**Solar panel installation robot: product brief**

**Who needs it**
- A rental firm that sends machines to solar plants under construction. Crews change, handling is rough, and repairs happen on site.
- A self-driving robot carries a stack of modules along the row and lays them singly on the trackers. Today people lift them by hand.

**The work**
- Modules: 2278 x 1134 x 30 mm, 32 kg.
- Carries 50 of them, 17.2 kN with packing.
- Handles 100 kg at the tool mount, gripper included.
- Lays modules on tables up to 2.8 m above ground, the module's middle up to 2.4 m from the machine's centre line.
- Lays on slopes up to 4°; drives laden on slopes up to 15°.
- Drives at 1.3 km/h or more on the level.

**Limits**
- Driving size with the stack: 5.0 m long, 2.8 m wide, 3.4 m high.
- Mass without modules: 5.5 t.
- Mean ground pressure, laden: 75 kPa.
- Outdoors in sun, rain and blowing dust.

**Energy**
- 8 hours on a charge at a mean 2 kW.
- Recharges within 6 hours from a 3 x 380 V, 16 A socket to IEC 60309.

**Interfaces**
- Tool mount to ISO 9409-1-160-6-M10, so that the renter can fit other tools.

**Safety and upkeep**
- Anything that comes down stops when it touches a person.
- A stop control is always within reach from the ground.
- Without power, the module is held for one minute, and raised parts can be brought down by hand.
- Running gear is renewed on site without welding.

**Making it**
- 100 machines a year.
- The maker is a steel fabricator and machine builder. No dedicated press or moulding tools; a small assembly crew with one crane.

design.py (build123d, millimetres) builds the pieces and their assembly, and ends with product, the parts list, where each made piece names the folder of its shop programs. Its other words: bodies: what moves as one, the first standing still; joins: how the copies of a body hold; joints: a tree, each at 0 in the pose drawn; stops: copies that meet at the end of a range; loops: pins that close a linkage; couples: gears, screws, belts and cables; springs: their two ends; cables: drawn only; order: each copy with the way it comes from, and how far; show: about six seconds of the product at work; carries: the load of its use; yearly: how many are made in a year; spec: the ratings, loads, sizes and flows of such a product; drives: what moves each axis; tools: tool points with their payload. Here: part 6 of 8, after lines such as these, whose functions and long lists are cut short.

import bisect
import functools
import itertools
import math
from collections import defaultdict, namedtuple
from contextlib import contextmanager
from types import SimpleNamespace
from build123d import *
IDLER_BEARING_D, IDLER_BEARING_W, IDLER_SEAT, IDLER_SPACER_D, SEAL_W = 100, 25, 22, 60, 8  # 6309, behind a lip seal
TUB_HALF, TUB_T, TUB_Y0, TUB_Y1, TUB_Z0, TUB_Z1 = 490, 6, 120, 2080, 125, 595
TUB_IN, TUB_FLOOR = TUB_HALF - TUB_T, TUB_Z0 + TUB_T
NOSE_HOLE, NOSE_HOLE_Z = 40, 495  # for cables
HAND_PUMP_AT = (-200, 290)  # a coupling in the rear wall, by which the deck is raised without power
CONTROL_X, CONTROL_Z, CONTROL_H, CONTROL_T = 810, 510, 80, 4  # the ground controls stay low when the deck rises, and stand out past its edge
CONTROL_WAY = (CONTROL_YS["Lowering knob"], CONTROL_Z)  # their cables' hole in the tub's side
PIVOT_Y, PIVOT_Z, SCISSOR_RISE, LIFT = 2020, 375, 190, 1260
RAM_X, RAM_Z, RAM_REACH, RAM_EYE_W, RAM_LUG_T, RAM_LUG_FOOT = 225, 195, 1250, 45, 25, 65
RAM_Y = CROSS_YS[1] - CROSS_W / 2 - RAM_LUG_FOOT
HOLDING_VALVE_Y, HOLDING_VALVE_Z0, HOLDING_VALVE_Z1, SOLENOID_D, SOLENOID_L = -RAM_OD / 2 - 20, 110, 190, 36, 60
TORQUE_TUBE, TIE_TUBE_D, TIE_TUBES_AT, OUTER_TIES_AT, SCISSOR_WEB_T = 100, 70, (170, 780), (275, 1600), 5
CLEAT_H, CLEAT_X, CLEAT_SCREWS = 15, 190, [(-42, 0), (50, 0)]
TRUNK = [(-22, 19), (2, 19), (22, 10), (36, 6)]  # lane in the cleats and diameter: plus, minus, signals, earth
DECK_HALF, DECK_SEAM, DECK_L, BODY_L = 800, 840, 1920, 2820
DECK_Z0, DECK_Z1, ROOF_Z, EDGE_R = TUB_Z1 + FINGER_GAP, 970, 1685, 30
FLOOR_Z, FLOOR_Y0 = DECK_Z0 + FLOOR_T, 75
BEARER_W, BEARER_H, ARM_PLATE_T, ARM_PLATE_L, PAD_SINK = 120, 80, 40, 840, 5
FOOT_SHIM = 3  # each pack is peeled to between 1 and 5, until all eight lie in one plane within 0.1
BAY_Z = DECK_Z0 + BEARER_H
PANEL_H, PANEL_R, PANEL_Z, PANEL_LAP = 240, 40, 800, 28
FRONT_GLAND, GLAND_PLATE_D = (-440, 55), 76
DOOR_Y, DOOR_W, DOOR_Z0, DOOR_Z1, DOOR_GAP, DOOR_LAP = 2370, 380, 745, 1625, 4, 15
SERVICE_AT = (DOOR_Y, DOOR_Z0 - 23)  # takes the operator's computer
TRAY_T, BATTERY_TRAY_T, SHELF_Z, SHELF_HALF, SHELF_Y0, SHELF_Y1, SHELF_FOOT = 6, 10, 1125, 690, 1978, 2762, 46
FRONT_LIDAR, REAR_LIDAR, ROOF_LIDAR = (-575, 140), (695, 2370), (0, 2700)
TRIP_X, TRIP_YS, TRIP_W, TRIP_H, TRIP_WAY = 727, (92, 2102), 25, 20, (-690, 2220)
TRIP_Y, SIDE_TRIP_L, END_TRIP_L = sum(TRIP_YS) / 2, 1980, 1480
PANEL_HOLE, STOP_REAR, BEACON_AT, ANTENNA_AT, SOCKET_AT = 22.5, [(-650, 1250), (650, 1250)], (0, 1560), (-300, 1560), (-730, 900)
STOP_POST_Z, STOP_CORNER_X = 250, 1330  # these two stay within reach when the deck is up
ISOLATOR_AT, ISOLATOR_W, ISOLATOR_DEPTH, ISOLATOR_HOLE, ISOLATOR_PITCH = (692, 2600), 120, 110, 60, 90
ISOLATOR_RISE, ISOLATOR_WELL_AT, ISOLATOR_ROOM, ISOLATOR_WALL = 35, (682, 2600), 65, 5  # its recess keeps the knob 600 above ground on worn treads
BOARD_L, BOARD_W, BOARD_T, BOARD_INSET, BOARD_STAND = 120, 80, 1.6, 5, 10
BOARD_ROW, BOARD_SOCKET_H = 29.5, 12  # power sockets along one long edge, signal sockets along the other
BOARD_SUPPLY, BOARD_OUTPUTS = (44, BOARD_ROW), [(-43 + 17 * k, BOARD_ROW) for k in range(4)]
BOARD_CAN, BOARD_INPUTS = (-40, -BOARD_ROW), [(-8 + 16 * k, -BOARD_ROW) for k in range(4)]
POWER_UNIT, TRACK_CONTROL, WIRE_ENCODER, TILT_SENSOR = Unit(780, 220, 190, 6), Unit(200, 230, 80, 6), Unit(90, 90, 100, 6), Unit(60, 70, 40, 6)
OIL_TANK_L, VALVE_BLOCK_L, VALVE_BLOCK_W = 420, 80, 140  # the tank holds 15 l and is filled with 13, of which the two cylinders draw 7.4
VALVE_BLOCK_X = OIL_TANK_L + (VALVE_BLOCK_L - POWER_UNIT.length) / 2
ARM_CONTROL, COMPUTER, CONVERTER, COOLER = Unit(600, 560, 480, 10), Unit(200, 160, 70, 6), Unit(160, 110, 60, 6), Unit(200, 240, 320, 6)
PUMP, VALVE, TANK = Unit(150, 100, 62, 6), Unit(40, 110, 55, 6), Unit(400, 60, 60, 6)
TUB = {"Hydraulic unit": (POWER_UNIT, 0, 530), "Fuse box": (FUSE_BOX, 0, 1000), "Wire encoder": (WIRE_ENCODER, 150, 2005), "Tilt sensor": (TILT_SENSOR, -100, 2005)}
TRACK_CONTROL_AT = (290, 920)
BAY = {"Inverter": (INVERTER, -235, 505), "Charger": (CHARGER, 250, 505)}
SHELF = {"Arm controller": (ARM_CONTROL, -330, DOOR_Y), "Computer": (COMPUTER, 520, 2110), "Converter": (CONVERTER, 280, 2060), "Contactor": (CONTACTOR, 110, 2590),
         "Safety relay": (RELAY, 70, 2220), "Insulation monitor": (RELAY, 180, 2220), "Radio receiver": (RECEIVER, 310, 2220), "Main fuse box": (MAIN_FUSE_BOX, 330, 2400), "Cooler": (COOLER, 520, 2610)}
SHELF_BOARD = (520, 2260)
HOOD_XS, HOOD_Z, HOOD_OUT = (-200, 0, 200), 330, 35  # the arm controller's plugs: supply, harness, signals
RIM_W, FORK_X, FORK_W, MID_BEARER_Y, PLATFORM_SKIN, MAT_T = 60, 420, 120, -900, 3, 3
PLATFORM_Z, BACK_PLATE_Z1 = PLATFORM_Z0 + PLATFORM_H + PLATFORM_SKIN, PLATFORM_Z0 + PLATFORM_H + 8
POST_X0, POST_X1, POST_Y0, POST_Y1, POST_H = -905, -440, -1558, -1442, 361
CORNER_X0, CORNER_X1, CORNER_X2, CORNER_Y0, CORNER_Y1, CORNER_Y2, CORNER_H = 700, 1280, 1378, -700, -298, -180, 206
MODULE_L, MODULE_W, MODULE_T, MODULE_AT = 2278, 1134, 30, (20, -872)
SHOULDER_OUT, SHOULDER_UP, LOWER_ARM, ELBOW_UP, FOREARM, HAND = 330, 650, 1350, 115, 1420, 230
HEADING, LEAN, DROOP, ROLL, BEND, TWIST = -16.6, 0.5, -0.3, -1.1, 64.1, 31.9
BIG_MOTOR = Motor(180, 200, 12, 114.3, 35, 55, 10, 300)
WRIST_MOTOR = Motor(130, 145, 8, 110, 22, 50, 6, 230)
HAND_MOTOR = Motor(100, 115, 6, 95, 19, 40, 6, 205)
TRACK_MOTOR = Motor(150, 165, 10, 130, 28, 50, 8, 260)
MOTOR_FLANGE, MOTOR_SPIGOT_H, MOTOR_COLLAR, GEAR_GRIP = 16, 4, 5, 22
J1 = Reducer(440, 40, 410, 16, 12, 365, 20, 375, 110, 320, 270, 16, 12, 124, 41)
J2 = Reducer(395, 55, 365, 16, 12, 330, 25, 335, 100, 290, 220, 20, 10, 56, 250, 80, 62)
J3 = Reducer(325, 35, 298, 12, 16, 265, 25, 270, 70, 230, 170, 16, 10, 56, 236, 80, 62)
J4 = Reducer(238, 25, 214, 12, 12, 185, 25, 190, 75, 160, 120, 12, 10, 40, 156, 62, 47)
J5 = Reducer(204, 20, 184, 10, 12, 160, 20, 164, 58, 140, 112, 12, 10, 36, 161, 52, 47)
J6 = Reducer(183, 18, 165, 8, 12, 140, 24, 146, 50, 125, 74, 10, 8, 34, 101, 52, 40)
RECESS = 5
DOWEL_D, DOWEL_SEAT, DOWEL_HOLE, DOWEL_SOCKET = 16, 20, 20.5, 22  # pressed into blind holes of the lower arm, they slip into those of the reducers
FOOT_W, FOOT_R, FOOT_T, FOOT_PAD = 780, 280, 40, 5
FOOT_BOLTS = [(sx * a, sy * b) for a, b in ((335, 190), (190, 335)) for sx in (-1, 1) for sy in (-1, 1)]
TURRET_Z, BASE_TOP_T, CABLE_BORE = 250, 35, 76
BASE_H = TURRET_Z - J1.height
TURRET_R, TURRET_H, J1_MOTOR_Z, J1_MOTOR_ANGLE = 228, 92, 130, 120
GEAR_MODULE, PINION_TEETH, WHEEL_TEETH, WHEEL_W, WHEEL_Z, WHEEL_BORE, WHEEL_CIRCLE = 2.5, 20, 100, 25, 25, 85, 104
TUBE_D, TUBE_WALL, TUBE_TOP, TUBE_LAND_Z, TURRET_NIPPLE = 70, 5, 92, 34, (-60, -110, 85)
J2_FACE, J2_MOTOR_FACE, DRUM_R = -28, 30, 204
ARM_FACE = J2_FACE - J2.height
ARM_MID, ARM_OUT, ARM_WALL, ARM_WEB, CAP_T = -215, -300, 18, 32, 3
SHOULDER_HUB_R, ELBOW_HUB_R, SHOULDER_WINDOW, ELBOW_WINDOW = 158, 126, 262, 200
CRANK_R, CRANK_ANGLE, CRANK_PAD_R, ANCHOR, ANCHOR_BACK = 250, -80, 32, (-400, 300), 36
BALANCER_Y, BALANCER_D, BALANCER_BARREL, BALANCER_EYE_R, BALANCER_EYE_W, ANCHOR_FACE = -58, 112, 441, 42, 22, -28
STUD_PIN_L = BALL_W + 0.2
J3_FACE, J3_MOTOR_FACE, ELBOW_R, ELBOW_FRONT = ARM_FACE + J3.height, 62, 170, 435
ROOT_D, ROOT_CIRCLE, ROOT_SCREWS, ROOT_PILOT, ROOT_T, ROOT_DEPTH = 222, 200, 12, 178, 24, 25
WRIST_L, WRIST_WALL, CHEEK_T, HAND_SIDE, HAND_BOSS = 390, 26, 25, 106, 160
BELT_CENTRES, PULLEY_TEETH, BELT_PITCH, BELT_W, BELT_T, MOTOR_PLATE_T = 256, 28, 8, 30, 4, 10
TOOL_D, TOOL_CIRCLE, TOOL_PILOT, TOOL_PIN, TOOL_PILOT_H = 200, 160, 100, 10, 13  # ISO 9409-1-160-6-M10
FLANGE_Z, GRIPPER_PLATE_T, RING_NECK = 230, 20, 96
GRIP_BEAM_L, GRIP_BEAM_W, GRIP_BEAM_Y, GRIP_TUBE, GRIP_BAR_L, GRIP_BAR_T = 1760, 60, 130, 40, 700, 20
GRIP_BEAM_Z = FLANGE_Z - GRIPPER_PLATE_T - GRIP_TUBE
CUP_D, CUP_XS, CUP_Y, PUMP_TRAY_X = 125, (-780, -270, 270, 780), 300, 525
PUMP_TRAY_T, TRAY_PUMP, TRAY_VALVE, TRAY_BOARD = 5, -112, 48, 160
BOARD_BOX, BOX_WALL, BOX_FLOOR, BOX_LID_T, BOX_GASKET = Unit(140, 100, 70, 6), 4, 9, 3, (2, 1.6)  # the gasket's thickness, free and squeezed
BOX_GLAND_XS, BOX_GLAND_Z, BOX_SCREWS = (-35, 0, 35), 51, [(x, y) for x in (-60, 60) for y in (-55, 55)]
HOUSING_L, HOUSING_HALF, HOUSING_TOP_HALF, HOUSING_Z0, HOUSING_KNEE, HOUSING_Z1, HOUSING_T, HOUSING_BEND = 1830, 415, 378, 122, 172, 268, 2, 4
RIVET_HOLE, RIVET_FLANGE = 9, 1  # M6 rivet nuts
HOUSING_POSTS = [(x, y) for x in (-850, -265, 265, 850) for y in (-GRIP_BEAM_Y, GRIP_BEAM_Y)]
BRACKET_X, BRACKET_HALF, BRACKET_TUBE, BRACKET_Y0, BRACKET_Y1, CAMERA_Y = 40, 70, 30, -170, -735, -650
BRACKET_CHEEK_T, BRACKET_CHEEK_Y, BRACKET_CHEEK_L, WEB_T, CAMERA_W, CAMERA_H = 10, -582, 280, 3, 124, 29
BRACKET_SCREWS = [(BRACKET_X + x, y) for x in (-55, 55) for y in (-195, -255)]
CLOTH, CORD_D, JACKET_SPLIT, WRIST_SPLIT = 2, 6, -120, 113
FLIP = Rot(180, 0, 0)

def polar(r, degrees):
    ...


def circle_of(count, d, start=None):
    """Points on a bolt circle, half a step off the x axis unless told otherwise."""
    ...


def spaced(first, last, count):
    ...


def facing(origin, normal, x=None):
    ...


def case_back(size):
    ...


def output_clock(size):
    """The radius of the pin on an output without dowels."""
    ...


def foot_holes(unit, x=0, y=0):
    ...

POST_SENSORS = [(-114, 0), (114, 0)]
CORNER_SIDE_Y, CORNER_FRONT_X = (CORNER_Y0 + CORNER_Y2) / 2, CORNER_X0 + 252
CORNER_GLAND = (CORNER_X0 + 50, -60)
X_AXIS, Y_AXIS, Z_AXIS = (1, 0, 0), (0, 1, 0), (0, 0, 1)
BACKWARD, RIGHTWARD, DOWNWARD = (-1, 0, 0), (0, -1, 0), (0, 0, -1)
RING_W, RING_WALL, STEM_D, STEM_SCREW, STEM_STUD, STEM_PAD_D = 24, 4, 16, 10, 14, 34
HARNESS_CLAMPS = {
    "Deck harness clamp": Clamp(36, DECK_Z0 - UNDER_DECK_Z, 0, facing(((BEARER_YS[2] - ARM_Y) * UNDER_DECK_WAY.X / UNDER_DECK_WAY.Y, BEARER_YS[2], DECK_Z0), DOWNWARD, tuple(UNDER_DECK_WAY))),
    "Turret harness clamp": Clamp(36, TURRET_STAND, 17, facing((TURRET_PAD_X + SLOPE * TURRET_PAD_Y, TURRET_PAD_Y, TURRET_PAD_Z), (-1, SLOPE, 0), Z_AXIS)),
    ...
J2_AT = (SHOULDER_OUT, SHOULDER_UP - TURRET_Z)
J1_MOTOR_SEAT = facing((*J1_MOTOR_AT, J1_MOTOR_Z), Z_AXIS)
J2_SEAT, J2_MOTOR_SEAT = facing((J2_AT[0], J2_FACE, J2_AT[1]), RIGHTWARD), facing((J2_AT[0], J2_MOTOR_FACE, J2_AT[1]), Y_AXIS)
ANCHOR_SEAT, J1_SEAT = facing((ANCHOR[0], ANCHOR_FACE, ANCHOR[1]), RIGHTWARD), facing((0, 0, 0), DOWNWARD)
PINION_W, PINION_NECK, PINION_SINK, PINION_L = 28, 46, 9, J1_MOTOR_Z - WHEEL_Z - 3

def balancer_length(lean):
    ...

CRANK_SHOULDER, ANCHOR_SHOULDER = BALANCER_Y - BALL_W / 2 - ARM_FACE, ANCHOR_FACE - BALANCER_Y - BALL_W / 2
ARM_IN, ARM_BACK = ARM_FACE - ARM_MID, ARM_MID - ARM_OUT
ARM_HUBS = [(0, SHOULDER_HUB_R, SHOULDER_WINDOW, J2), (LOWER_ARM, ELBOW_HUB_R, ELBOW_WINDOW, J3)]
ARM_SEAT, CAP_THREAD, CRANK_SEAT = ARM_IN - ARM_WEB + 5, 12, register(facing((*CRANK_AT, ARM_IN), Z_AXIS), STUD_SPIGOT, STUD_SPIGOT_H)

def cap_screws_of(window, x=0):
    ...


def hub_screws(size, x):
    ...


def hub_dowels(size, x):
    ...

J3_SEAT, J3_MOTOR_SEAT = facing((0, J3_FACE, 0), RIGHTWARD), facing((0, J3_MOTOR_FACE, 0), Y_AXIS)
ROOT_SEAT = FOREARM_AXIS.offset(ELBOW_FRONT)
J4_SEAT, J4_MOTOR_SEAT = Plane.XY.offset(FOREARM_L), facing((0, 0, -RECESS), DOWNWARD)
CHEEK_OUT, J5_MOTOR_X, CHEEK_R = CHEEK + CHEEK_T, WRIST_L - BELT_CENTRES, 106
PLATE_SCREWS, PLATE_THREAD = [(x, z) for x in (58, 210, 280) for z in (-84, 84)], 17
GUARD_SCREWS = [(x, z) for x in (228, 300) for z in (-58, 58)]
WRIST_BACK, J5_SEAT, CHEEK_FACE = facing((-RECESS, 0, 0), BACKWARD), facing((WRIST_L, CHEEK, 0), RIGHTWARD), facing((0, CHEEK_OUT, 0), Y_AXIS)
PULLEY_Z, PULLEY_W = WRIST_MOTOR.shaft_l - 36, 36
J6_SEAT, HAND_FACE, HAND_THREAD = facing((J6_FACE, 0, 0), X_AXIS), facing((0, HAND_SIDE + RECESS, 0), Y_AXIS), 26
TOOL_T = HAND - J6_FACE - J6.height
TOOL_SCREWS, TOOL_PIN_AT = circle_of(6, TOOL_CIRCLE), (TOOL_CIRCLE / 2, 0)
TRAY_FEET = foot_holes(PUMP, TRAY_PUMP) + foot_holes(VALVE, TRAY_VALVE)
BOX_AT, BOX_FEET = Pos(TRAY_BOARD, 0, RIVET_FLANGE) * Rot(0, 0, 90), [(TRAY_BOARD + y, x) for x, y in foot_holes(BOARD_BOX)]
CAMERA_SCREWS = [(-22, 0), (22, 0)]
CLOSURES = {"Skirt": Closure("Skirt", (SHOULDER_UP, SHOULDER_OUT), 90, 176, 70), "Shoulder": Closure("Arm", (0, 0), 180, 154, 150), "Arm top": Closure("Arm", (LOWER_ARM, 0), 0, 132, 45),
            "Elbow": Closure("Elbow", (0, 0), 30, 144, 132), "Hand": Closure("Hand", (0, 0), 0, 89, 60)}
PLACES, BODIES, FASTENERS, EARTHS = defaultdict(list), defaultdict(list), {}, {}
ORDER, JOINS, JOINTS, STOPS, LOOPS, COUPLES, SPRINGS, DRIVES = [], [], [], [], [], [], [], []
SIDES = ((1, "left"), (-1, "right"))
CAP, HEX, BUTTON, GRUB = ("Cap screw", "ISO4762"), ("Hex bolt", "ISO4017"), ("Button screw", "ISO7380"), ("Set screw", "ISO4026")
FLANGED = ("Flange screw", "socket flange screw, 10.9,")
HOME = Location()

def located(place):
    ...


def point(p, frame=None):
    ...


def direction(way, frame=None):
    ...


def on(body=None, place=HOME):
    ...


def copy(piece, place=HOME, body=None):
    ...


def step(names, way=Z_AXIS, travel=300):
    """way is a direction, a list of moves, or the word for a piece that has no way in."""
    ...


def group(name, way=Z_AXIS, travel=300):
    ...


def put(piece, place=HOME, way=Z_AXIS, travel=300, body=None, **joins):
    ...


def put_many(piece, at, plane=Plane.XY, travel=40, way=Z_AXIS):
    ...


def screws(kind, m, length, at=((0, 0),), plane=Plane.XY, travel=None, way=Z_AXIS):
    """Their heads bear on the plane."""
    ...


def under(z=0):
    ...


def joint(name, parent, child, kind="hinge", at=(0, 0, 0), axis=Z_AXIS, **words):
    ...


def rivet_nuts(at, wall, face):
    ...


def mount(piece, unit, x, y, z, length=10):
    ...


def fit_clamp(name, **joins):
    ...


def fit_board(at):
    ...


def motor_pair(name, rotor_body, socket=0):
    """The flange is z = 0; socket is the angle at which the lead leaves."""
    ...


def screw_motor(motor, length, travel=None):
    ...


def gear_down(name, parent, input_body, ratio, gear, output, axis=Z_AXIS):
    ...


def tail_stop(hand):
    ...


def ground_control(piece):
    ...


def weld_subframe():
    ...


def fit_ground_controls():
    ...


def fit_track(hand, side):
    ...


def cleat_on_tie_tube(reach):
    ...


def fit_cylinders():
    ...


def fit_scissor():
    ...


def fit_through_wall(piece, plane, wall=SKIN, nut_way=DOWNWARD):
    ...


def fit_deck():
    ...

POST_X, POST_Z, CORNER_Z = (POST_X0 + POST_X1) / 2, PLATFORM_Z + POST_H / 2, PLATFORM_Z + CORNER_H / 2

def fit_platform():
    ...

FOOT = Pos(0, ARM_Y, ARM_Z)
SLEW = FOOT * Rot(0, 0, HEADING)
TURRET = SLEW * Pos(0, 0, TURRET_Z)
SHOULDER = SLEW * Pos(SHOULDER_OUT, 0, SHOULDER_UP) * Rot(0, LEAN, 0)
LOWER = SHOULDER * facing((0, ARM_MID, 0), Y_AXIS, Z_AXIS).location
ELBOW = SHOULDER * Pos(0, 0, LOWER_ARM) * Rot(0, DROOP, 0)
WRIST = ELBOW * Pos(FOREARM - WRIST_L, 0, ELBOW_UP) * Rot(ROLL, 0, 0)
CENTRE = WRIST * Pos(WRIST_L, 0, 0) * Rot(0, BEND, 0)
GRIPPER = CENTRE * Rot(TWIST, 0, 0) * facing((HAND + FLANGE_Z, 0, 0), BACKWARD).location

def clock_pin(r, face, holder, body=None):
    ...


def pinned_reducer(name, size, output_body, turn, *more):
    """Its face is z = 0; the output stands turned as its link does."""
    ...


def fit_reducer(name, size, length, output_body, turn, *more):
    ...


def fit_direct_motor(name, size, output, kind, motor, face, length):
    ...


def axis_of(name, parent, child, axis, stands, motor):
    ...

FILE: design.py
def fit_turret():
    pinion_turn = J1_MOTOR_ANGLE + 180 + 180 / PINION_TEETH
    turret = put("Turret")
    fit_clamp("Turret harness clamp")
    put("Centre tube", way=DOWNWARD, glue=turret)
    put("Grease nipple", Pos(*TURRET_NIPPLE), travel=20)
    with on(place=J1_SEAT):
        with group("J1 gear", travel=200):
            sleeve_ = copy("J1 reducer input", Rot(0, 0, -J1_MOTOR_ANGLE), "J1 input")
            output = pinned_reducer("J1", J1, "deck", HEADING, sleeve_)
            with on("J1 input", FLIP * Rot(0, 0, J1_MOTOR_ANGLE) * Pos(0, 0, WHEEL_Z)):
                wheel = put("J1 wheel")
                screws(CAP, 8, 40, circle_of(6, WHEEL_CIRCLE), Plane.XY.offset(WHEEL_W))
                put("Shaft seal", Pos(0, 0, WHEEL_W - SEAL_W), travel=20, press=wheel)
        screws(CAP, J1.screw, 65, circle_of(J1.screws, J1.circle), Plane.XY.offset(J1.flange_h))
    gear_down("J1", "turret", "J1 input", J1.ratio, sleeve_, output)
    with on(place=J1_MOTOR_SEAT.location * FLIP):
        with group("J1 motor", DOWNWARD, 140):
            motor = step([copy("Main motor stator"), copy("Main motor rotor", Rot(0, 0, -pinion_turn), "J1 rotor")])
            with on("J1 rotor", Pos(0, 0, MOTOR_COLLAR + PINION_L) * FLIP * Rot(0, 0, pinion_turn)):
                pinion = put("J1 pinion", way=DOWNWARD)
                screws(CAP, 8, 60, plane=under(PINION_SINK))
        screw_motor(BIG_MOTOR, 35, 320)
        joint("J1 rotor", "turret", "J1 rotor", axis=DOWNWARD)
    COUPLES.append({"follows": "J1 rotor", "drive": "J1 input", "ratio": -WHEEL_TEETH / PINION_TEETH, "between": [pinion, wheel]})
    axis_of("J1", "deck", "turret", Z_AXIS, 0, motor)
    with on("deck", Rot(0, 0, -HEADING) * Pos(0, 0, -TURRET_Z)):
        put("Arm base", way=DOWNWARD)
        screws(CAP, J1.out_screw, 60, circle_of(J1.out_screws, J1.out_circle), under(BASE_H - BASE_TOP_T))


def bolt_lower_arm(x, size, window, length, cap):
    with on("lower arm", LOWER):
        screws(CAP, size.out_screw, length, hub_screws(size, x), under(ARM_SEAT))
        with on(place=facing((x, 0, -ARM_BACK), DOWNWARD)):
            put(cap)
            screws(BUTTON, 6, 12, cap_screws_of(window), Plane.XY.offset(CAP_T))


def bolt_stud(body, seat, shoulder, length):
    with on(body, seat):
        put("Stud washer", Pos(0, 0, shoulder + STUD_PIN_L))
        screws(HEX, 24, length, plane=Plane.XY.offset(shoulder + STUD_PIN_L + 4))


def fit_balancer():
    """It goes on without gas, and is charged when both its bolts are tight. Returns the crank's seat."""
    z, x = polar(CRANK_R, CRANK_ANGLE + LEAN)
    length, crank = balancer_length(LEAN), (J2_AT[0] + x, J2_AT[1] + z)
    along = ((crank[0] - ANCHOR[0]) / length, 0, (crank[1] - ANCHOR[1]) / length)
    eye = facing((ANCHOR[0], BALANCER_Y, ANCHOR[1]), along, Y_AXIS)
    seat = facing((crank[0], ARM_FACE, crank[1]), Y_AXIS)
    put("Anchor stud", ANCHOR_SEAT, RIGHTWARD)
    with group("balancer", RIGHTWARD):
        ends = step([copy("Balancer barrel", eye, "balancer"), copy("Balancer rod", eye.offset(length), "balancer rod")])
        for end, (x, z), body, stud_body in zip(ends, (ANCHOR, crank), ("balancer", "balancer rod"), ("turret", "lower arm")):
            with on(place=facing((x, BALANCER_Y, z), RIGHTWARD)):
                ring, _ = step([copy("Eye bearing outer", body=body), copy("Eye bearing inner", body=stud_body)], travel=80)
            JOINS.append([ring, end, "press"])
        put("Crank stud", seat, RIGHTWARD, body="lower arm")
    bolt_stud("turret", ANCHOR_SEAT, ANCHOR_SHOULDER, 90)
    with on(place=eye):
        joint("balancer", "turret", "balancer", axis=X_AXIS)
        joint("balancer rod", "balancer", "balancer rod", "slide")
        LOOPS.append({"between": ["balancer rod", "lower arm"], "at": point((0, 0, length)), "axis": direction(X_AXIS)})
    return located(seat)


def fit_elbow():
    housing = put("Elbow housing")
    fit_clamp("Elbow harness clamp")
    with on(place=J3_SEAT):
        output = fit_reducer("J3", J3, 55, "lower arm", DROOP)
        motor = fit_direct_motor("J3", J3, output, "Main", BIG_MOTOR, J3_FACE - J3_MOTOR_FACE, 35)
    axis_of("J3", "lower arm", "elbow", Y_AXIS, DROOP, motor)
    with on(place=ROOT_SEAT):
        clock_pin(ROOT_CIRCLE / 2, HOME, housing)
        with group("forearm", travel=260):
            put("Forearm")
            with on(place=J4_SEAT):
                output = fit_reducer("J4", J4, 45, "wrist", ROLL)
            with on(place=Pos(0, 0, -RECESS)):
                with group("J4 motor", DOWNWARD, 100):
                    motor = motor_pair("Wrist", "J4 rotor")
                screw_motor(WRIST_MOTOR, 30, 250)
            gear_down("J4", "elbow", "J4 shaft", J4.ratio, "J4 reducer input-1", output)
            joint("J4 rotor", "elbow", "J4 rotor")
            COUPLES.append({"follows": "J4 rotor", "drive": "J4 shaft", "ratio": 1, "between": [motor[1], "J4 shaft-1"]})
        for at in circle_of(ROOT_SCREWS, ROOT_CIRCLE):
            screws(FLANGED, 10, 40, [at], Plane.XY.offset(ROOT_T), 120)
        fit_clamp("Forearm hose clamp")
        axis_of("J4", "elbow", "wrist", Z_AXIS, ROLL, motor)


def fit_wrist():
    with group("wrist housing", X_AXIS):
        clock_pin(output_clock(J4), WRIST_BACK.offset(-RECESS).location, put("Wrist housing"))
    screws(FLANGED, J4.out_screw, 45, circle_of(J4.out_screws, J4.out_circle), Plane.YZ.offset(WRIST_WALL))
    with on(place=J5_SEAT):
        gear_down("J5", "wrist", "J5 input", J5.ratio, "J5 reducer input-1", fit_reducer("J5", J5, 40, "hand", -BEND))
    with group("hand", RIGHTWARD), on("hand", Pos(WRIST_L, 0, 0) * Rot(0, BEND, 0)):
        put("Hand")
        with on(place=J6_SEAT):
            output = fit_reducer("J6", J6, 30, "gripper", TWIST)
            motor = fit_direct_motor("J6", J6, output, "Hand", HAND_MOTOR, case_back(J6), 25)
            axis_of("J6", "hand", "gripper", Z_AXIS, TWIST, motor)
            with on("gripper", Pos(0, 0, J6.height) * Rot(0, 0, TWIST)):
                with group("tool flange"):
                    clock_pin(output_clock(J6), FLIP, put("Tool flange"))
                screws(CAP, J6.out_screw, 30, circle_of(J6.out_screws, J6.out_circle), Plane.XY.offset(TOOL_T - TOOL_PILOT_H))
    with on("hand", J5_SEAT.location * Rot(0, 0, -BEND)):
        screws(CAP, J5.out_screw, 100, circle_of(J5.out_screws, J5.out_circle), under(1 - J5.pilot_h))
    with on(place=CHEEK_FACE):
        with group("J5 motor"):
            put("J5 motor plate")
            with on(place=Pos(J5_MOTOR_X, 0)):
                motor = motor_pair("Wrist", "J5 rotor", -90)
                screw_motor(WRIST_MOTOR, 25, 250)
                joint("J5 rotor", "wrist", "J5 rotor", axis=DOWNWARD)
        screws(CAP, 8, 25, PLATE_SCREWS, Plane.XY.offset(MOTOR_PLATE_T))
        pulleys = []
        for body, x in (("J5 rotor", J5_MOTOR_X), ("J5 input", WRIST_L)):
            with on(body, Pos(x, 0, PULLEY_Z)):
                pulleys.append(put("Belt pulley"))
                put("Pulley washer", Pos(0, 0, PULLEY_W))
                screws(BUTTON, 8, 20, plane=Plane.XY.offset(PULLEY_W + 3))
        belt = put("Toothed belt", Pos(J5_MOTOR_X, 0, PULLEY_Z + (PULLEY_W - BELT_W) / 2), "wound")  # endless, slipped on with the second pulley
        COUPLES.append({"follows": "J5 rotor", "drive": "J5 input", "between": pulleys, "belt": belt})
        put("Belt guard", Pos(0, 0, MOTOR_PLATE_T))
        screws(BUTTON, 5, 10, GUARD_SCREWS, Plane.XY.offset(MOTOR_PLATE_T + 2))
    fit_clamp("Wrist hose clamp")
    with on(place=Pos(WRIST_L, 0, 0)):
        axis_of("J5", "wrist", "hand", Y_AXIS, BEND, motor)


def fit_arm():
    """Base and turret are lowered into the well and bolted down while nothing overhangs the bolts; the rest is built on them."""
    with on("deck", FOOT):
        put_many("Foot shim", FOOT_BOLTS, Plane.XY.offset(-FOOT_SHIM), 400)
    with group("arm foot", travel=1000), on("turret", TURRET):
        fit_turret()
    with on("deck", FOOT):
        put_many("Foot bolt", FOOT_BOLTS, Plane.XY.offset(FOOT_T - 1.5), 900)
    with on("turret", TURRET):
        with on(place=J2_SEAT):
            output = fit_reducer("J2", J2, 80, "lower arm", -LEAN)
            motor = fit_direct_motor("J2", J2, output, "Main", BIG_MOTOR, J2_FACE - J2_MOTOR_FACE, 35)
        with on(place=Pos(J2_AT[0], 0, J2_AT[1])):
            axis_of("J2", "turret", "lower arm", Y_AXIS, LEAN, motor)
        crank = fit_balancer()
    with on("lower arm", LOWER), group("lower arm", DOWNWARD):  # pinned on the press, over an anvil that enters each hub by its window
        arm = put("Lower arm")
        fit_clamp("Arm harness clamp")
        for x, _, _, size in ARM_HUBS:
            for pin, at in zip(("Reducer dowel", "Diamond pin"), hub_dowels(size, x)):
                put(pin, Pos(*at, ARM_IN - DOWEL_SEAT) * Rot(0, 0, 90), press=arm)
    bolt_lower_arm(0, J2, SHOULDER_WINDOW, 60, "Shoulder cap")
    bolt_stud("lower arm", crank, CRANK_SHOULDER, 130)
    with on("elbow", ELBOW), group("elbow", Y_AXIS):
        fit_elbow()
    bolt_lower_arm(LOWER_ARM, J3, ELBOW_WINDOW, 55, "Elbow cap")
    with on("wrist", WRIST):
        fit_wrist()


# Gripper

BRACKET_Z = FLANGE_Z - GRIPPER_PLATE_T - BRACKET_TUBE / 2


def fit_board_box():
    top = BOARD_BOX.height + BOX_GASKET[1]
    box = mount("Board box", BOARD_BOX, 0, 0, 0, 16)
    fit_board(Pos(0, 0, BOX_FLOOR))
    for x in BOX_GLAND_XS:
        fit_through_wall("Cable gland", facing((x, -BOARD_BOX.width / 2, BOX_GLAND_Z), RIGHTWARD), BOX_WALL)
    put("Board box gasket", Pos(0, 0, BOARD_BOX.height), glue=box)
    put("Board box lid", Pos(0, 0, top))
    screws(CAP, 4, 10, BOX_SCREWS, Plane.XY.offset(top + BOX_LID_T))


def fit_gripper():
    top = FLANGE_Z - GRIPPER_PLATE_T
    put("Centring ring", Pos(0, 0, FLANGE_Z), DOWNWARD)
    with group("gripper", DOWNWARD):
        plate = put("Gripper plate", Pos(0, 0, top))
        beams = [put("Gripper beam", Pos(0, y, top - GRIP_TUBE / 2), DOWNWARD, weld=plate) for y in (-GRIP_BEAM_Y, GRIP_BEAM_Y)]
        for x in CUP_XS:
            put("Gripper cross bar", Pos(x, 0, GRIP_BEAM_Z - GRIP_BAR_T / 2) * Rot(0, 0, 90), DOWNWARD, weld=beams)
        trays = [Rot(0, 0, turn) * Pos(PUMP_TRAY_X, 0, GRIP_BEAM_Z) for turn in (0, 180)]
        plates = [put("Pump tray", at * Pos(0, 0, -PUMP_TRAY_T), DOWNWARD, weld=beams) for at in trays]
        put("Coil tray", Pos(0, 0, FLANGE_Z), weld=plate)
        for beam, side in zip(beams, (-1, 1)):
            rivet_nuts([(x, y) for x, y in HOUSING_POSTS if side * y > 0], beam, Pos(0, 0, top))
            with on(place=Pos(0, side * GRIP_BEAM_Y, GRIP_BEAM_Z) * FLIP):
                rivet_nuts(foot_holes(TANK), beam, HOME)
                mount("Vacuum tank", TANK, 0, 0, RIVET_FLANGE, 16)
        put("Flange dowel", Pos(*TOOL_PIN_AT, FLANGE_Z - 15), press=plate)
        for tray, at in zip(plates, trays):
            rivet_nuts(TRAY_FEET, tray, at)
            with on(place=at):
                mount("Vacuum pump", PUMP, TRAY_PUMP, 0, RIVET_FLANGE, 16)
                mount("Vacuum valve", VALVE, TRAY_VALVE, 0, RIVET_FLANGE, 16)
        rivet_nuts(BOX_FEET, plates[1], trays[1])
        with on(place=trays[1] * BOX_AT):
            fit_board_box()
        cups = [(x, y) for x in CUP_XS for y in (-CUP_Y, CUP_Y)]
        step([copy("Suction cup", Pos(x, y, MODULE_T)) for x, y in cups], DOWNWARD)
        put_many("Nut M16", cups, Plane.XY.offset(GRIP_BEAM_Z))
        put_many("Housing post", HOUSING_POSTS, Plane.XY.offset(top + RIVET_FLANGE))
        with group("camera bracket", RIGHTWARD, 400), on(place=Pos(BRACKET_X, 0)):
            end = put("Bracket tube", Pos(BRACKET_TUBE - BRACKET_HALF, BRACKET_Y1 + BRACKET_TUBE / 2, BRACKET_Z))
            rails = [put("Bracket rail", Pos(hand * (BRACKET_HALF - BRACKET_TUBE / 2), BRACKET_Y0, BRACKET_Z) * Rot(0, 0, -90), weld=end) for hand, _ in SIDES]
            put("Bracket cheek", Pos(-BRACKET_HALF - BRACKET_CHEEK_T / 2, BRACKET_CHEEK_Y, BRACKET_Z) * Rot(0, 0, 90), BACKWARD, weld=rails[1])
            with on(place=Pos(0, CAMERA_Y, top - BRACKET_TUBE)):
                put("Bracket web", weld=rails)
                put("Depth camera", way=DOWNWARD)
                screws(CAP, 4, 10, CAMERA_SCREWS, Plane.XY.offset(WEB_T))
        screws(CAP, 8, 45, [(x, -y) for x, y in BRACKET_SCREWS], under(top - BRACKET_TUBE))
    screws(CAP, 10, 45, TOOL_SCREWS, under(top))
    for hand, side in SIDES:
        with group(f"{side} gripper housing", (hand, 0, 0), HOUSING_L / 2 + 100):
            half = put(f"{side.title()} gripper housing")
            with on(place=Rot(0, 0, 90 - 90 * hand)):
                upper = put("Upper housing end", way=X_AXIS, weld=half)
                put("Lower housing end", way=X_AXIS, weld=[half, upper])
            put(f"{side.title()} edge trim", way=DOWNWARD, travel=40, glue=half)
    screws(BUTTON, 6, 12, HOUSING_POSTS, Plane.XY.offset(HOUSING_Z1))


# Jacket


def seam(v, pull, along):
    return facing((0, v, 0), (0, pull, 0), along)


def tie_section(name, held, v, pull, along, at=(0, 0, 0)):
    """A lining whose far face is the seam at v, and its cord round a boss."""
    cord = put(f"{name} cord", Pos(*at) * seam(v - pull * CLOTH / 2, pull, along).location, "tied", tie=held)
    with on(place=seam(v - pull * CLOTH, pull, along)):
        lining = put(f"{name} lining", way="tied", sew=cord)
        for key, closure in CLOSURES.items():
            if closure.lining == name:
                put(f"{key} closure", Pos(*closure.at) * Rot(0, 0, closure.angle), "tied", sew=lining)
    return lining


def fit_jacket():
    with on("turret", SLEW):
        lining = tie_section("Skirt", "J2 reducer case-1", JACKET_SPLIT + 4, 1, Z_AXIS, (SHOULDER_OUT, 0, SHOULDER_UP))
        put("Skirt back", seam(JACKET_SPLIT + 4, 1, Z_AXIS), "tied", sew=lining)
        put("Skirt front", seam(JACKET_SPLIT + 2, -1, Z_AXIS), "tied", sew=lining)
    with on("lower arm", SHOULDER):
        lining = tie_section("Arm", "J2 reducer output-1", JACKET_SPLIT - 4.5, -1, Z_AXIS)
        put("Arm sleeve", seam(JACKET_SPLIT - 4.5, -1, Z_AXIS), "tied", sew=lining)
    with on("elbow", ELBOW):
        lining = tie_section("Elbow", "J3 reducer case-1", JACKET_SPLIT + 4, 1, X_AXIS)
        put("Elbow hood", seam(JACKET_SPLIT + 4, 1, X_AXIS), "tied", sew=lining)
        with on(place=Pos(ELBOW_FRONT, 0, ELBOW_UP)):
            strap = put("Forearm strap", Plane.YZ.offset(3), "tied", tie="Forearm-1")
            half = put("Forearm right sleeve", seam(0, -1, X_AXIS), "tied", sew=strap)
            put("Forearm left sleeve", seam(0, 1, X_AXIS), "tied", sew=[strap, half])
    with on("wrist", WRIST):
        lining = tie_section("Cheek", "J5 reducer case-1", WRIST_SPLIT + 6, 1, X_AXIS, (WRIST_L, 0, 0))
        hood = put("Cheek hood", seam(WRIST_SPLIT + 6, 1, X_AXIS), "tied", sew=lining)
        put("Wrist sleeve", seam(WRIST_SPLIT + 6, -1, X_AXIS), "tied", sew=hood)
    with on("hand", CENTRE):
        lining = tie_section("Hand", "Hand-1", WRIST_SPLIT - 6, -1, X_AXIS)
        put("Hand hood", seam(WRIST_SPLIT - 6, -1, X_AXIS), "tied", sew=lining)


weld_subframe()
fit_ground_controls()
for track in SIDES:
    fit_track(*track)
for unit_name, unit_place in TUB.items():
    mount(unit_name, *unit_place, TUB_FLOOR)
fit_through_wall("Hand pump coupling", facing((HAND_PUMP_AT[0], TUB_Y1, HAND_PUMP_AT[1]), Y_AXIS), TUB_T)
fit_cylinders()
fit_scissor()
with on("deck"):
    fit_deck()
fit_platform()
fit_arm()
with on("gripper", GRIPPER):
    fit_gripper()
fit_jacket()
step([copy(part, Pos(*MODULE_AT, PLATFORM_Z + MAT_T)) for part in ("Module frame", "Module laminate")])
JOINS += [["Module frame-1", f"Load mat-{k}", "rests"] for k in (1, 2)]
with on("gripper", GRIPPER):
    step([copy(part) for part in ("Module frame", "Module laminate")], DOWNWARD)

# Rails. Plus and minus of the 48 V rail are single cores: 26 across is 185 mm2, 22 is 150, 19 is 95, 12 is 35 and 10 is 25.
#   48 V, 450 A fuse in the battery: battery > isolator > first bar of the main fuse box > contactor > its second bar > inverter (355 A fuse) and trunk (300 A).
#     Trunk > subframe fuse box > two track controllers (125 A each, 200 A peak) and the hydraulic unit's controller (100 A). The arm stands while tracks or lift move.
#     First bar > converter (30 A), cooler (15 A) and charger (125 A): these stay on when the contactor opens.
#   3 x 400 V, 22 A, unearthed: inverter > arm controller, whose six servo drives feed J1 to J6 (45 A peak for a main motor, 20 A for the others).
#     The insulation monitor measures it against the shelf's earth stud. Under 100 kOhm one contact warns the cabinet IO board; under 40 kOhm the other opens the stop circuit.
#   24 V, 40 A: converter > computer, lidars, cabinet IO board, relays and radio; down the trunk to the subframe's sensors, brakes and valves; up the arm to the gripper's IO board.
#   3 x 380 V, 16 A from outside: inlet > charger.
#   Earth: inlet > studs on cabinet, doors, shelf, deck frame, deck shell and subframe; the arm by a core in each motor cable.
# Motors, brakes, encoders
#   Tracks: three phases from each controller, and a cable for the encoder and for the brake, which has an output of its own there.
#   Lift: the hydraulic unit's controller runs the pump; to lower, it opens the holding valve on each cylinder (24 V, 0.8 A) and meters the oil with its own valve.
#     The wire encoder gives the height; the last 200 go at 20 mm/s, with the beacon flashing. Without power, the lowering knob opens both holding valves and the unit's by pull cables.
#   The trunk's signal cable brings CAN, torque-off, the holding valves' supply and 24 V down, and takes distance sensors, key switch, reset and five stop buttons back.
#   J1 to J6: a hybrid cable each from its drive, in the arm harness through J1's centre tube; J5, J6 and the gripper go on in the hose, whose bow gives J4 its turn either way.
# Sensors, outputs and commands
#   Lidars, depth camera and both service sockets: Ethernet to the computer. Radio receiver, tilt sensor and battery: CAN.
#   Distance sensors and insulation monitor (an input each), beacon and contactor coil: cabinet IO board. Pumps, vacuum valves and pressure switches: gripper IO board, on CAN.
#   On more than 5 degrees of slope the lift stays down; on more than 8 the arm stays parked aft.
# Stop circuit
#   Seven stop buttons, the radio's, the insulation monitor and the charger's interlock (open while it has mains), two channels > safety relay, with key switch and reset > contactor coil and the torque-off inputs of all controllers.
#   The brakes fall on. The gripper's 24 V comes from the converter, so its pumps run on; check valves and tanks bridge a loss of power.
#   The deck's four trip edges in series, two channels > safety relay > the holding valves' supply: the deck stops, and can only be raised until the reset is pressed.
# Any other cable with several cores is drawn as one, and forks where they part

CABLES = []
POWER, EARTH, AIR = {"finish": "orange rubber"}, {"finish": "#9acd32 plastic"}, {"finish": "blue plastic"}


def via(body, frame, *points):
    return [(body, Vector(*point(p, frame))) for p in points]


def lay(d, stops, finish):
    CABLES.append({"d": d, "finish": finish, "through": [[body, [round(c, 1) for c in p], [round(c, 3) for c in heading]] for body, p, heading in stops]})


def cable(d, *runs, finish="black rubber"):
    """It flows through the points; a clamp gives its own heading."""
    way = [stop for run in runs for stop in run]
    legs = [(b[1] - a[1]).normalized() for a, b in zip(way, way[1:])]
    lay(d, [(*stop, (a + b).normalized())[:3] for stop, a, b in zip(way, legs[:1] + legs, legs + legs[-1:])], finish)


def bent(d, *runs, r=None, finish="black rubber"):
    """It runs straight from point to point, and rounds each corner at a little over three diameters."""
    way, r = [stop for run in runs for stop in run], r or 3.2 * d
    legs = [(b[1] - a[1]).normalized() for a, b in zip(way, way[1:])]
    stops = [(*way[0], legs[0])]
    for (body, p, *_), a, b in zip(way[1:], legs, legs[1:]):
        half = math.radians(a.get_angle(b)) / 2
        back = max(r * math.tan(half), r / 2)
        stops += [(body, p - a * back, a), (body, p + (b - a).normalized() * back * math.tan(half / 2), (a + b).normalized()), (body, p + b * back, b)] if half > 0.01 else [(body, p, b)]
    lay(d, stops + [(*way[-1], legs[-1])], finish)


def socket(unit, x, y, z, place, rise):
    """A plug in a cased unit's row of sockets (place from -1 to 1), and a point above it."""
    return [(x + 0.33 * unit.length * place, y + 15 - unit.width / 2, z + unit.height + up) for up in (0, rise)]


def shelf(piece, place=0, rise=40):
    return socket(*SHELF[piece], SHELF_Z, place, rise)


def fuse(k, rise):
    return shelf("Main fuse box", spaced(-1.1, 1.1, 12)[k], rise)


def bay(piece, place, rise):
    return socket(*BAY[piece], BAY_Z + TRAY_T, place, rise)


def plug(k, drop, aside=0):
    """Out of one of the arm controller's hoods."""
    _, x, y = SHELF["Arm controller"]
    return [(x + HOOD_XS[k] + aside, y - ARM_CONTROL.width / 2 - HOOD_OUT, SHELF_Z + HOOD_Z - down) for down in (0, drop)]


def rear_wall(at, ahead=22):
    """Out of the back of a unit in the cabinet's rear wall."""
    return [(at[0], BODY_L - 30 - y, at[1]) for y in (0, ahead)]


def lead(body, piece, k, motor, out=20, aside=(0, 0)):
    """Out of a motor's socket."""
    return via(body, PLACES[piece][k], *[(0.49 * motor.square + x, aside[0], 44 - motor.length + aside[1]) for x in (0, out)])


def rear_lead(body, piece, k, motor, out=20):
    """Out of a motor's swivel socket that is turned to face its back."""
    return via(body, PLACES[piece][k], *[(0.39 * motor.square, 0, 28 - motor.length - z) for z in (0, out)])


def deck(*points):
    return via("deck", HOME, *points)


def chassis(*points):
    return via("chassis", HOME, *points)


def lug(name, out=50):
    """Out of the barrel of an earth lug."""
    return via(*EARTHS[name], (24, 0, 3), (out, 0, 3))


TRUNK_FORK, TRUNK_LOOP_Z, HEAD_ROOM = (70, 1260, 215), 595, 1440


def trunk(k):
    """Down the cabinet's front wall to the deck's cleat, in a free loop to the scissor, along its inner frame, and round its rear tie tube into the subframe."""
    lane, y = TRUNK[k][0], PIVOT_Y - BEARER_W / 2 - CLEAT_H
    rear, front = (cleat_on_tie_tube(reach) * Pos(lane, 0, CLEAT_H) for reach in TIE_TUBES_AT)
    return (deck(*[(CLEAT_X - lane, *p) for p in ((y, HEAD_ROOM), (y, 950), (y - 33, 870), (y - 33, 805), (y, 725), (y, TRUNK_LOOP_Z))]) + via("outer arms", HOME, (CLEAT_X - lane, 1690, TRUNK_LOOP_Z))
            + via("inner arms", HOME, (CLEAT_X - lane, 1120 + lane, TRUNK_LOOP_Z)) + via("inner arms", front, (0, lane - 130, 0)) + via("inner arms", rear, (0, 90, 0), (0, 90, -135))
            + chassis((lane, 1700, 278)))


def wire_power():
    terminal = lambda k, rise: [(ISOLATOR_AT[0] + 38, ISOLATOR_AT[1] + 30 * k - 45, FLOOR_Z + ISOLATOR_RISE + ISOLATOR_DEPTH + up) for up in (0, rise)]
    for k, pole in enumerate((-1, 1)):
        bent(26, deck((470, 2415 + 60 * k, 1018), (ISOLATOR_AT[0] + 38, 2415 + 60 * k, 1018), *terminal(k, 50 + 20 * k)[::-1]), **POWER)
        bent(26, deck(*terminal(3 - k, 757), *fuse(2 + k, 310)[::-1]), **POWER)
        bent(26, deck(*shelf("Contactor", pole, 100), *fuse(k, 110)[::-1]), **POWER)
        bent(19, deck(*fuse(5 - k, 225)), trunk(k), chassis(*socket(*TUB["Fuse box"], TUB_FLOOR, 0.16 * pole, 77)[::-1]), **POWER)
        x0, y0 = 762 - 26 * k, 2225 + 30 * k
        bent(22, deck(*fuse(8 + k, 135), (x0, y0, 1350), (x0, y0, 880), (x0, 620, 880), (x0, 280 + 30 * k, 950), (0, 280 + 30 * k, 950), *bay("Inverter", 0.5 + 0.5 * k, 74)[::-1]), **POWER)
        x0, y0 = 716 - 15 * k, 2285 + 20 * k
        bent(12, deck(*fuse(10 + k, 70), (x0, y0, 1285), (x0, y0, 880), (x0, 620, 880), (x0, 330 + 20 * k, 902), *bay("Charger", 0.7 + 0.3 * k, 46)[::-1]), **POWER)
    bent(12, deck(*rear_wall(SOCKET_AT, 190), (-730, 1950, 850), (-680, 1700, 850), (-680, 200, 850), (144, 200, 905), *bay("Charger", -1, 49)[::-1]))
    bent(16, deck(*bay("Inverter", -1, 60), (-640, 400, 936), (-640, 620, 880), (-640, 1700, 880), (-712, 1900, 880), (-712, 2055, 880), (-712, 2055, 1300), *plug(0, 155)[::-1]), **POWER)
    bent(10, deck(*fuse(6, 80), *shelf("Converter", 1, 110)[::-1]))
    bent(8, deck(*fuse(7, 275), *shelf("Cooler", -1, 45)[::-1]))

def wire_cabinet():
    board = lambda at, rise=40: [(SHELF_BOARD[0] + at[0], SHELF_BOARD[1] + at[1], SHELF_Z + BOARD_STAND + BOARD_T + BOARD_SOCKET_H + up) for up in (0, rise)]
    for start, end in ((shelf("Converter", 0.7, 50), shelf("Computer", -1)), (shelf("Converter", 0.4, 70), board(BOARD_SUPPLY, 105)), (shelf("Converter", 0.1, 50), shelf("Radio receiver", -1, 60)),
                       (shelf("Converter", -0.2, 90), shelf("Insulation monitor", 1, 35)), (shelf("Converter", -0.5, 105), shelf("Safety relay", 1, 50)), (shelf("Computer", -0.6), board(BOARD_CAN, 90)),
                       (shelf("Computer", -0.8, 60), shelf("Radio receiver", 1, 80)), (shelf("Radio receiver", 0.3, 130), shelf("Safety relay", 0.5, 65)), (shelf("Safety relay", 0.1, 30), shelf("Contactor", -0.25, 45)),
                       (board(BOARD_OUTPUTS[1], 110), shelf("Contactor", 0.25, 35)),
                       (shelf("Insulation monitor", 0, 25), shelf("Safety relay", -0.65, 25)), (shelf("Insulation monitor", 0.5, 75), board(BOARD_INPUTS[3], 150))):
        bent(6, deck(*start, *end[::-1]))
    bent(6, deck(*shelf("Computer", -0.2, 185), *plug(2, 75, 15)[::-1]))
    bent(6, deck(*shelf("Safety relay", -0.3, 70), (40, 2055, 1310), *plug(2, 145, -15)[::-1]))
    bent(6, deck(*shelf("Insulation monitor", -1, 110), (60, 2075, 1350), *plug(0, 105, 25)[::-1]))
    bent(6, deck(*board(BOARD_OUTPUTS[0], 410), (BEACON_AT[0], 2700, BEACON_AT[1]), *rear_wall(BEACON_AT)[:1]))
    bent(6, deck(*shelf("Radio receiver", -0.4, 465), (ANTENNA_AT[0], 2700, 1640), (ANTENNA_AT[0], 2740, ANTENNA_AT[1]), *rear_wall(ANTENNA_AT)[:1]))
    bent(6, deck(*bay("Charger", 0.3, 60), (708, 400, 916), (708, 620, 900), (708, 2190, 900), (708, 2190, 1400), *shelf("Safety relay", -0.8, 160)[::-1]))
    bent(6, deck((470, 2445, 1018), (540, 2445, 1018), (540, 2445, 1080), (705, 2085, 1080), (705, 2085, 1285), *shelf("Computer", 0.4, 90)[::-1]))
    gather = (CLEAT_X - TRUNK[2][0], 2080, HEAD_ROOM)
    bent(10, deck(gather), trunk(2), chassis((22, 1480, 278), TRUNK_FORK))
    for start in (*[board(at, 200) for at in BOARD_INPUTS[:3]], shelf("Computer", -0.4, 160), shelf("Safety relay", 0.8, 120), shelf("Converter", -0.75, 170)):
        bent(6, deck(*start, (gather[0], gather[1] + 60, HEAD_ROOM), gather))
    left, right = (rear_wall(at) for at in STOP_REAR[::-1])
    bent(6, deck(*shelf("Safety relay", -1, 55), (20, 2690, 1295), (20, 2772, 1170), (560, 2772, 1170), *left[::-1]))
    bent(6, deck(*left, (650, 2768, 1185), (-650, 2768, 1185), *right[::-1]))
    (x, y), z = TRIP_WAY, DECK_Z0 - 5
    bent(6, deck(*shelf("Safety relay", -1, 55), (20, 2690, 1295), (-720, 2690, 1295), (-720, 2400, 1100), (-720, y, 800), (x, y, 700), (x, y, z - 16), (x, y - 40, z - 16), (x, y - 80, z), (x, TRIP_YS[1] + TRIP_W / 2, z)), r=18)
    for hand, end in itertools.product((-1, 1), repeat=2):  # from edge to edge, inside each corner
        x, y = hand * (TRIP_X - TRIP_W / 2), TRIP_Y + end * (TRIP_YS[1] - TRIP_Y - TRIP_W / 2)
        bent(5, deck((x, y - end * 30, z), (x - hand * 30, y - end * 30, z), (x - hand * 30, y, z)))
    for hand, _ in SIDES:
        y, z = SERVICE_AT
        bent(6, deck((hand * (DECK_HALF - 30), y, z), (hand * 745, y, z), (hand * 778, 2090, 800), (hand * 778, 2015, 1160), (hand * 660, 1995, 1260), *shelf("Computer", 0.8 * (hand > 0), 65)[::-1]))
    cable(6, deck(*shelf("Computer", 0.2), (400, 2300, 1600), (60, 2660, 1610), (*ROOF_LIDAR, ROOF_Z - 35), (*ROOF_LIDAR, ROOF_Z)))
    x, y = REAR_LIDAR
    bent(6, deck(*shelf("Computer", 0.6), (715, 2130, 1235), (780, 2170, 980), (745, y + 80, 760), (x, y + 80, 690), (x, y + 80, 604), (x, y + 42, 604)), r=18)
    x, y, gland = *FRONT_LIDAR, (FRONT_GLAND[0], PANEL_Z + FRONT_GLAND[1])
    cable(7, deck((x, y - 42, DECK_Z1 + 16), (x, y - 100, DECK_Z1 + 14), (x + 15, -32, DECK_Z1 - 25), (x + 75, -62, gland[1] + 25), (gland[0], -45, gland[1]), (gland[0], -25, gland[1]), (gland[0], 0, gland[1]), (gland[0], 40, gland[1]),
                  (-300, 110, 900), (500, 130, 900), (690, 150, 900), (765, 260, 900), (775, 400, 905), (775, 660, 910), (770, 1750, 912), (755, 1940, 930), (750, 2020, 1100), (680, 2040, 1260), *shelf("Computer", 1)[::-1]))


def wire_earth():
    inlet = (SOCKET_AT[0] - 12, SOCKET_AT[1] + 12)
    bent(6, deck(*rear_wall(inlet, 20)), lug("right rear wall", 128)[::-1], **EARTH)
    bent(6, lug("right rear wall", 110), deck((-765, 2600, 905), (-750, 2000, 850), (-660, 1850, 840)), lug("frame")[::-1], **EARTH)
    bent(6, lug("right rear wall"), deck((-650, 2790, 1040), (-500, 2790, 1150), (60, 2790, 1150)), lug("shelf")[::-1], **EARTH)
    bent(6, lug("right rear wall", 70), deck((-700, 2795, 970), (700, 2795, 970)), lug("left rear wall", 70)[::-1], **EARTH)
    bent(6, deck(*shelf("Insulation monitor", -0.5, 50), (35, 2300, 1260), (35, 2640, 1180), (0, 2770, 1140), (60, 2775, 1132)), lug("shelf", 30)[::-1], **EARTH)
    bent(6, lug("frame", 70), deck((-700, 1880, 838)), lug("shell", 80)[::-1], **EARTH)
    bent(6, lug("frame", 60), deck((-590, 1900, 862)), deck((CLEAT_X - TRUNK[3][0], 1912, 862)), trunk(3)[3:], lug("subframe", 70)[::-1], **EARTH)
    for (hand, side), (end, place) in itertools.product(SIDES, ((-1, "front"), (1, "rear"))):
        cable(6, lug(f"{side} {place} door"), deck((hand * 770, DOOR_Y + end * 320, 960), (hand * 765, DOOR_Y + end * 365, 925)), lug(f"{side} {place} wall")[::-1], **EARTH)


def wire_chassis():
    (_, _, y), top = TUB["Hydraulic unit"], POWER_UNIT.height + TUB_FLOOR
    fused = lambda place, rise: socket(*TUB["Fuse box"], TUB_FLOOR, place, rise)
    back, (way_y, way_z), under_rams = y + VALVE_BLOCK_W / 2, CONTROL_WAY, (RAM_Y - 90, TUB_FLOOR + 5)
    knob = via("chassis", ground_control("Lowering knob").location, (0, 0, -30)) + chassis((-450, way_y - 3, way_z), (-450, *under_rams))
    for k, (hand, side) in enumerate(SIDES):
        control = lambda place, rise: socket(TRACK_CONTROL, hand * TRACK_CONTROL_AT[0], TRACK_CONTROL_AT[1], TUB_FLOOR, hand * place, rise)
        for way, place in ((0.8, -1.1), (1.1, -0.8)):
            bent(12, chassis(*fused(hand * way, 55), *control(place, 45)[::-1]), **POWER)
        bent(6, chassis(TRUNK_FORK, (hand * 150, 1100, 235), *control(-0.4, 30)[::-1]))
        for d, aside, place in ((12, (0, 9), 0.2), (12, (8, -5), 0.5), (12, (-8, -5), 0.8), (6, (0, -12), 1.1)):
            bent(d, lead("chassis", "Track motor stator", k, TRACK_MOTOR, 47, aside), chassis(*control(place, 124)[::-1]), **(POWER if d > 6 else {}))
        bent(10, chassis(*fused(hand * 0.48, 135), (220 + 12 * hand, y, top + 15), (220 + 12 * hand, y, top - 25)), **POWER)
        valve = lambda *points: via(f"{side} barrel", PLACES["Lift cylinder barrel"][k], *[(hand * x, HOLDING_VALVE_Y + off, z) for x, off, z in points])
        port, middle = (VALVE_BLOCK_X, y - 35 * hand), (HOLDING_VALVE_Z0 + HOLDING_VALVE_Z1) / 2
        bent(16, chassis((*port, top), (*port, top + 54), (hand * 40, 800, top + 50), (hand * 40, 1250, 335), (hand * 40, 1460, 335), (hand * 145, 1460, 335)), valve((80, 0, middle), (25, 0, middle)))
        coil = HOLDING_VALVE_Z1 + SOLENOID_L / 2
        bent(6, valve((SOLENOID_D / 2, 0, coil), (70, 0, coil), (70, 70, coil - 40), (85, 70, 75)), chassis((100, 1430, 190), (100, 1300, 160), (135, 1100, 170), (135, 790, 265), (VALVE_BLOCK_X + 20 * hand, 700, 265), (VALVE_BLOCK_X + 20 * hand, back, 265)))
        bent(5, knob, chassis((hand * RAM_X - 105, *under_rams)), valve((hand * 105, -HOLDING_VALVE_Y, 0), (hand * 105, 0, 60), (0, 0, 60), (0, 0, HOLDING_VALVE_Z0)))  # it bends on the barrel's pivot
    bent(5, knob, chassis((-100, *under_rams), (-100, 1100, 305), (-100, 760, 305), (VALVE_BLOCK_X, 700, 302), (VALVE_BLOCK_X, back, 300)))
    x, z = HAND_PUMP_AT
    bent(12, chassis((x, TUB_Y1 - 30, z), (x, 1900, z), (-130, 1700, z), (-130, 760, z), (VALVE_BLOCK_X - 20, 700, z), (VALVE_BLOCK_X - 20, back, z)))
    bent(6, chassis(TRUNK_FORK, (120, 1100, 225), (120, 800, 280), (VALVE_BLOCK_X + 20, 700, 285), (VALVE_BLOCK_X + 20, back, 285)))
    outside = chassis(TRUNK_FORK, (70, RAM_Y - 100, TUB_FLOOR + 5), (-440, RAM_Y - 100, TUB_FLOOR + 5), (-440, way_y + 2.5, way_z), (-560, way_y + 2.5, way_z))
    for piece in ("Key switch", "Reset button", "Stop button"):
        bent(6, outside, via("chassis", ground_control(piece).location, (0, 0, -90), (0, 0, -30)))
    for hand, _ in SIDES:  # behind the tub's side, and forward under the wing
        bent(6, chassis(TRUNK_FORK, (120, 1480, 266), (120, 1800, 266), (hand * 240, 1900, 300), (hand * 240, 2055, 460), (hand * 240, 2105, 470), (hand * 540, 2105, 530), (hand * 560, 1970, CONTROL_Z)),
             via("chassis", tail_stop(hand).location, (0, 0, -70), (0, 0, -30)))
    for piece in ("Wire encoder", "Tilt sensor"):
        bent(6, chassis(TRUNK_FORK, (120, 1480, 266), (120, 1800, 266), *socket(*TUB[piece], TUB_FLOOR, 0, 30)[::-1]))
    _, x, y = TUB["Wire encoder"]
    cable(1, chassis((x, y + 15, TUB_FLOOR + WIRE_ENCODER.height - 12)), deck((x, y + 15, DECK_Z0)), finish="steel")
    nose = [TRUNK_FORK, (135, 1000, 240), (150, 800, 300), (150, 600, 320), (110, 330, 335), (0, 100, 480), (0, 30, NOSE_HOLE_Z), (0, -60, NOSE_HOLE_Z)]
    post = (POST_X, (POST_Y0 + POST_Y1) / 2)
    ends = [[(POST_X + 0.8 * x, post[1], 710), (POST_X + x, post[1], POST_Z - 15)] for x, _ in POST_SENSORS]
    for end in (*ends, [(POST_X0 + 70, post[1], 720), (POST_X0 + 60, post[1], PLATFORM_Z + STOP_POST_Z - 15), (POST_X0 + 30, post[1], PLATFORM_Z + STOP_POST_Z)]):
        cable(6, chassis(*nose, (-200, -300, 500), (-380, -700, 500), (-600, -1300, 500), (*post, 530), (*post, 570), (*post, 630), *end))
    x, z = CORNER_GLAND[0], CORNER_Z + CORNER_GLAND[1]
    for end in ([(1330, -310, z), (1330, CORNER_SIDE_Y, CORNER_Z - 15)], [(STOP_CORNER_X, -245, CORNER_Z - 10), (STOP_CORNER_X, CORNER_Y2 - 30, CORNER_Z)]):
        cable(6, chassis(*nose, (100, -110, 510), (320, -110, 575), (FORK_X, -110, 601), (FORK_X + FORK_W, -110, 601), (x - 50, -95, z - 10), (x, -135, z), (x, -160, z), (x, -195, z), (x, -212, z), (x + 80, -250, z), (1270, -250, z), *end))


def out_of_box(box, k, side, power, signal):
    """Wires sockets of the gripper's board to one of the glands, and gives the cable's way out of it and back over the lid."""
    x, wall, z, top = BOX_GLAND_XS[k], -BOARD_BOX.width / 2, BOX_GLAND_Z, BOX_FLOOR + BOARD_STAND + BOARD_T + BOARD_SOCKET_H
    inside, turn = (x, wall + 12, z), Vector(20 * side, 0, 17)
    for at in power:
        bent(3, via("gripper", box, inside, (x, wall + 40, z), (*at, z), (*at, top)))
    bent(2, via("gripper", box, inside, (x, wall + 45, z), (x, wall + 45, z + 15), (*signal, z + 15), (*signal, top)))
    bow = [Vector(x, wall - 45 - out * turn.length, z) + turn * (1 - along) for along, out in (polar(1, angle) for angle in range(0, 181, 30))]
    return via("gripper", box, inside, (x, wall - 25, z), *bow, Vector(x, -wall, z) + turn * 2)


def clamped(body, name):
    """Straight through a clamp's ring."""
    at, stand = PLACES[name][0], HARNESS_CLAMPS[name].stand
    return [(*stop, Vector(*direction(X_AXIS, at))) for stop in via(body, at, (-RING_W / 2, 0, stand), (RING_W / 2, 0, stand))]
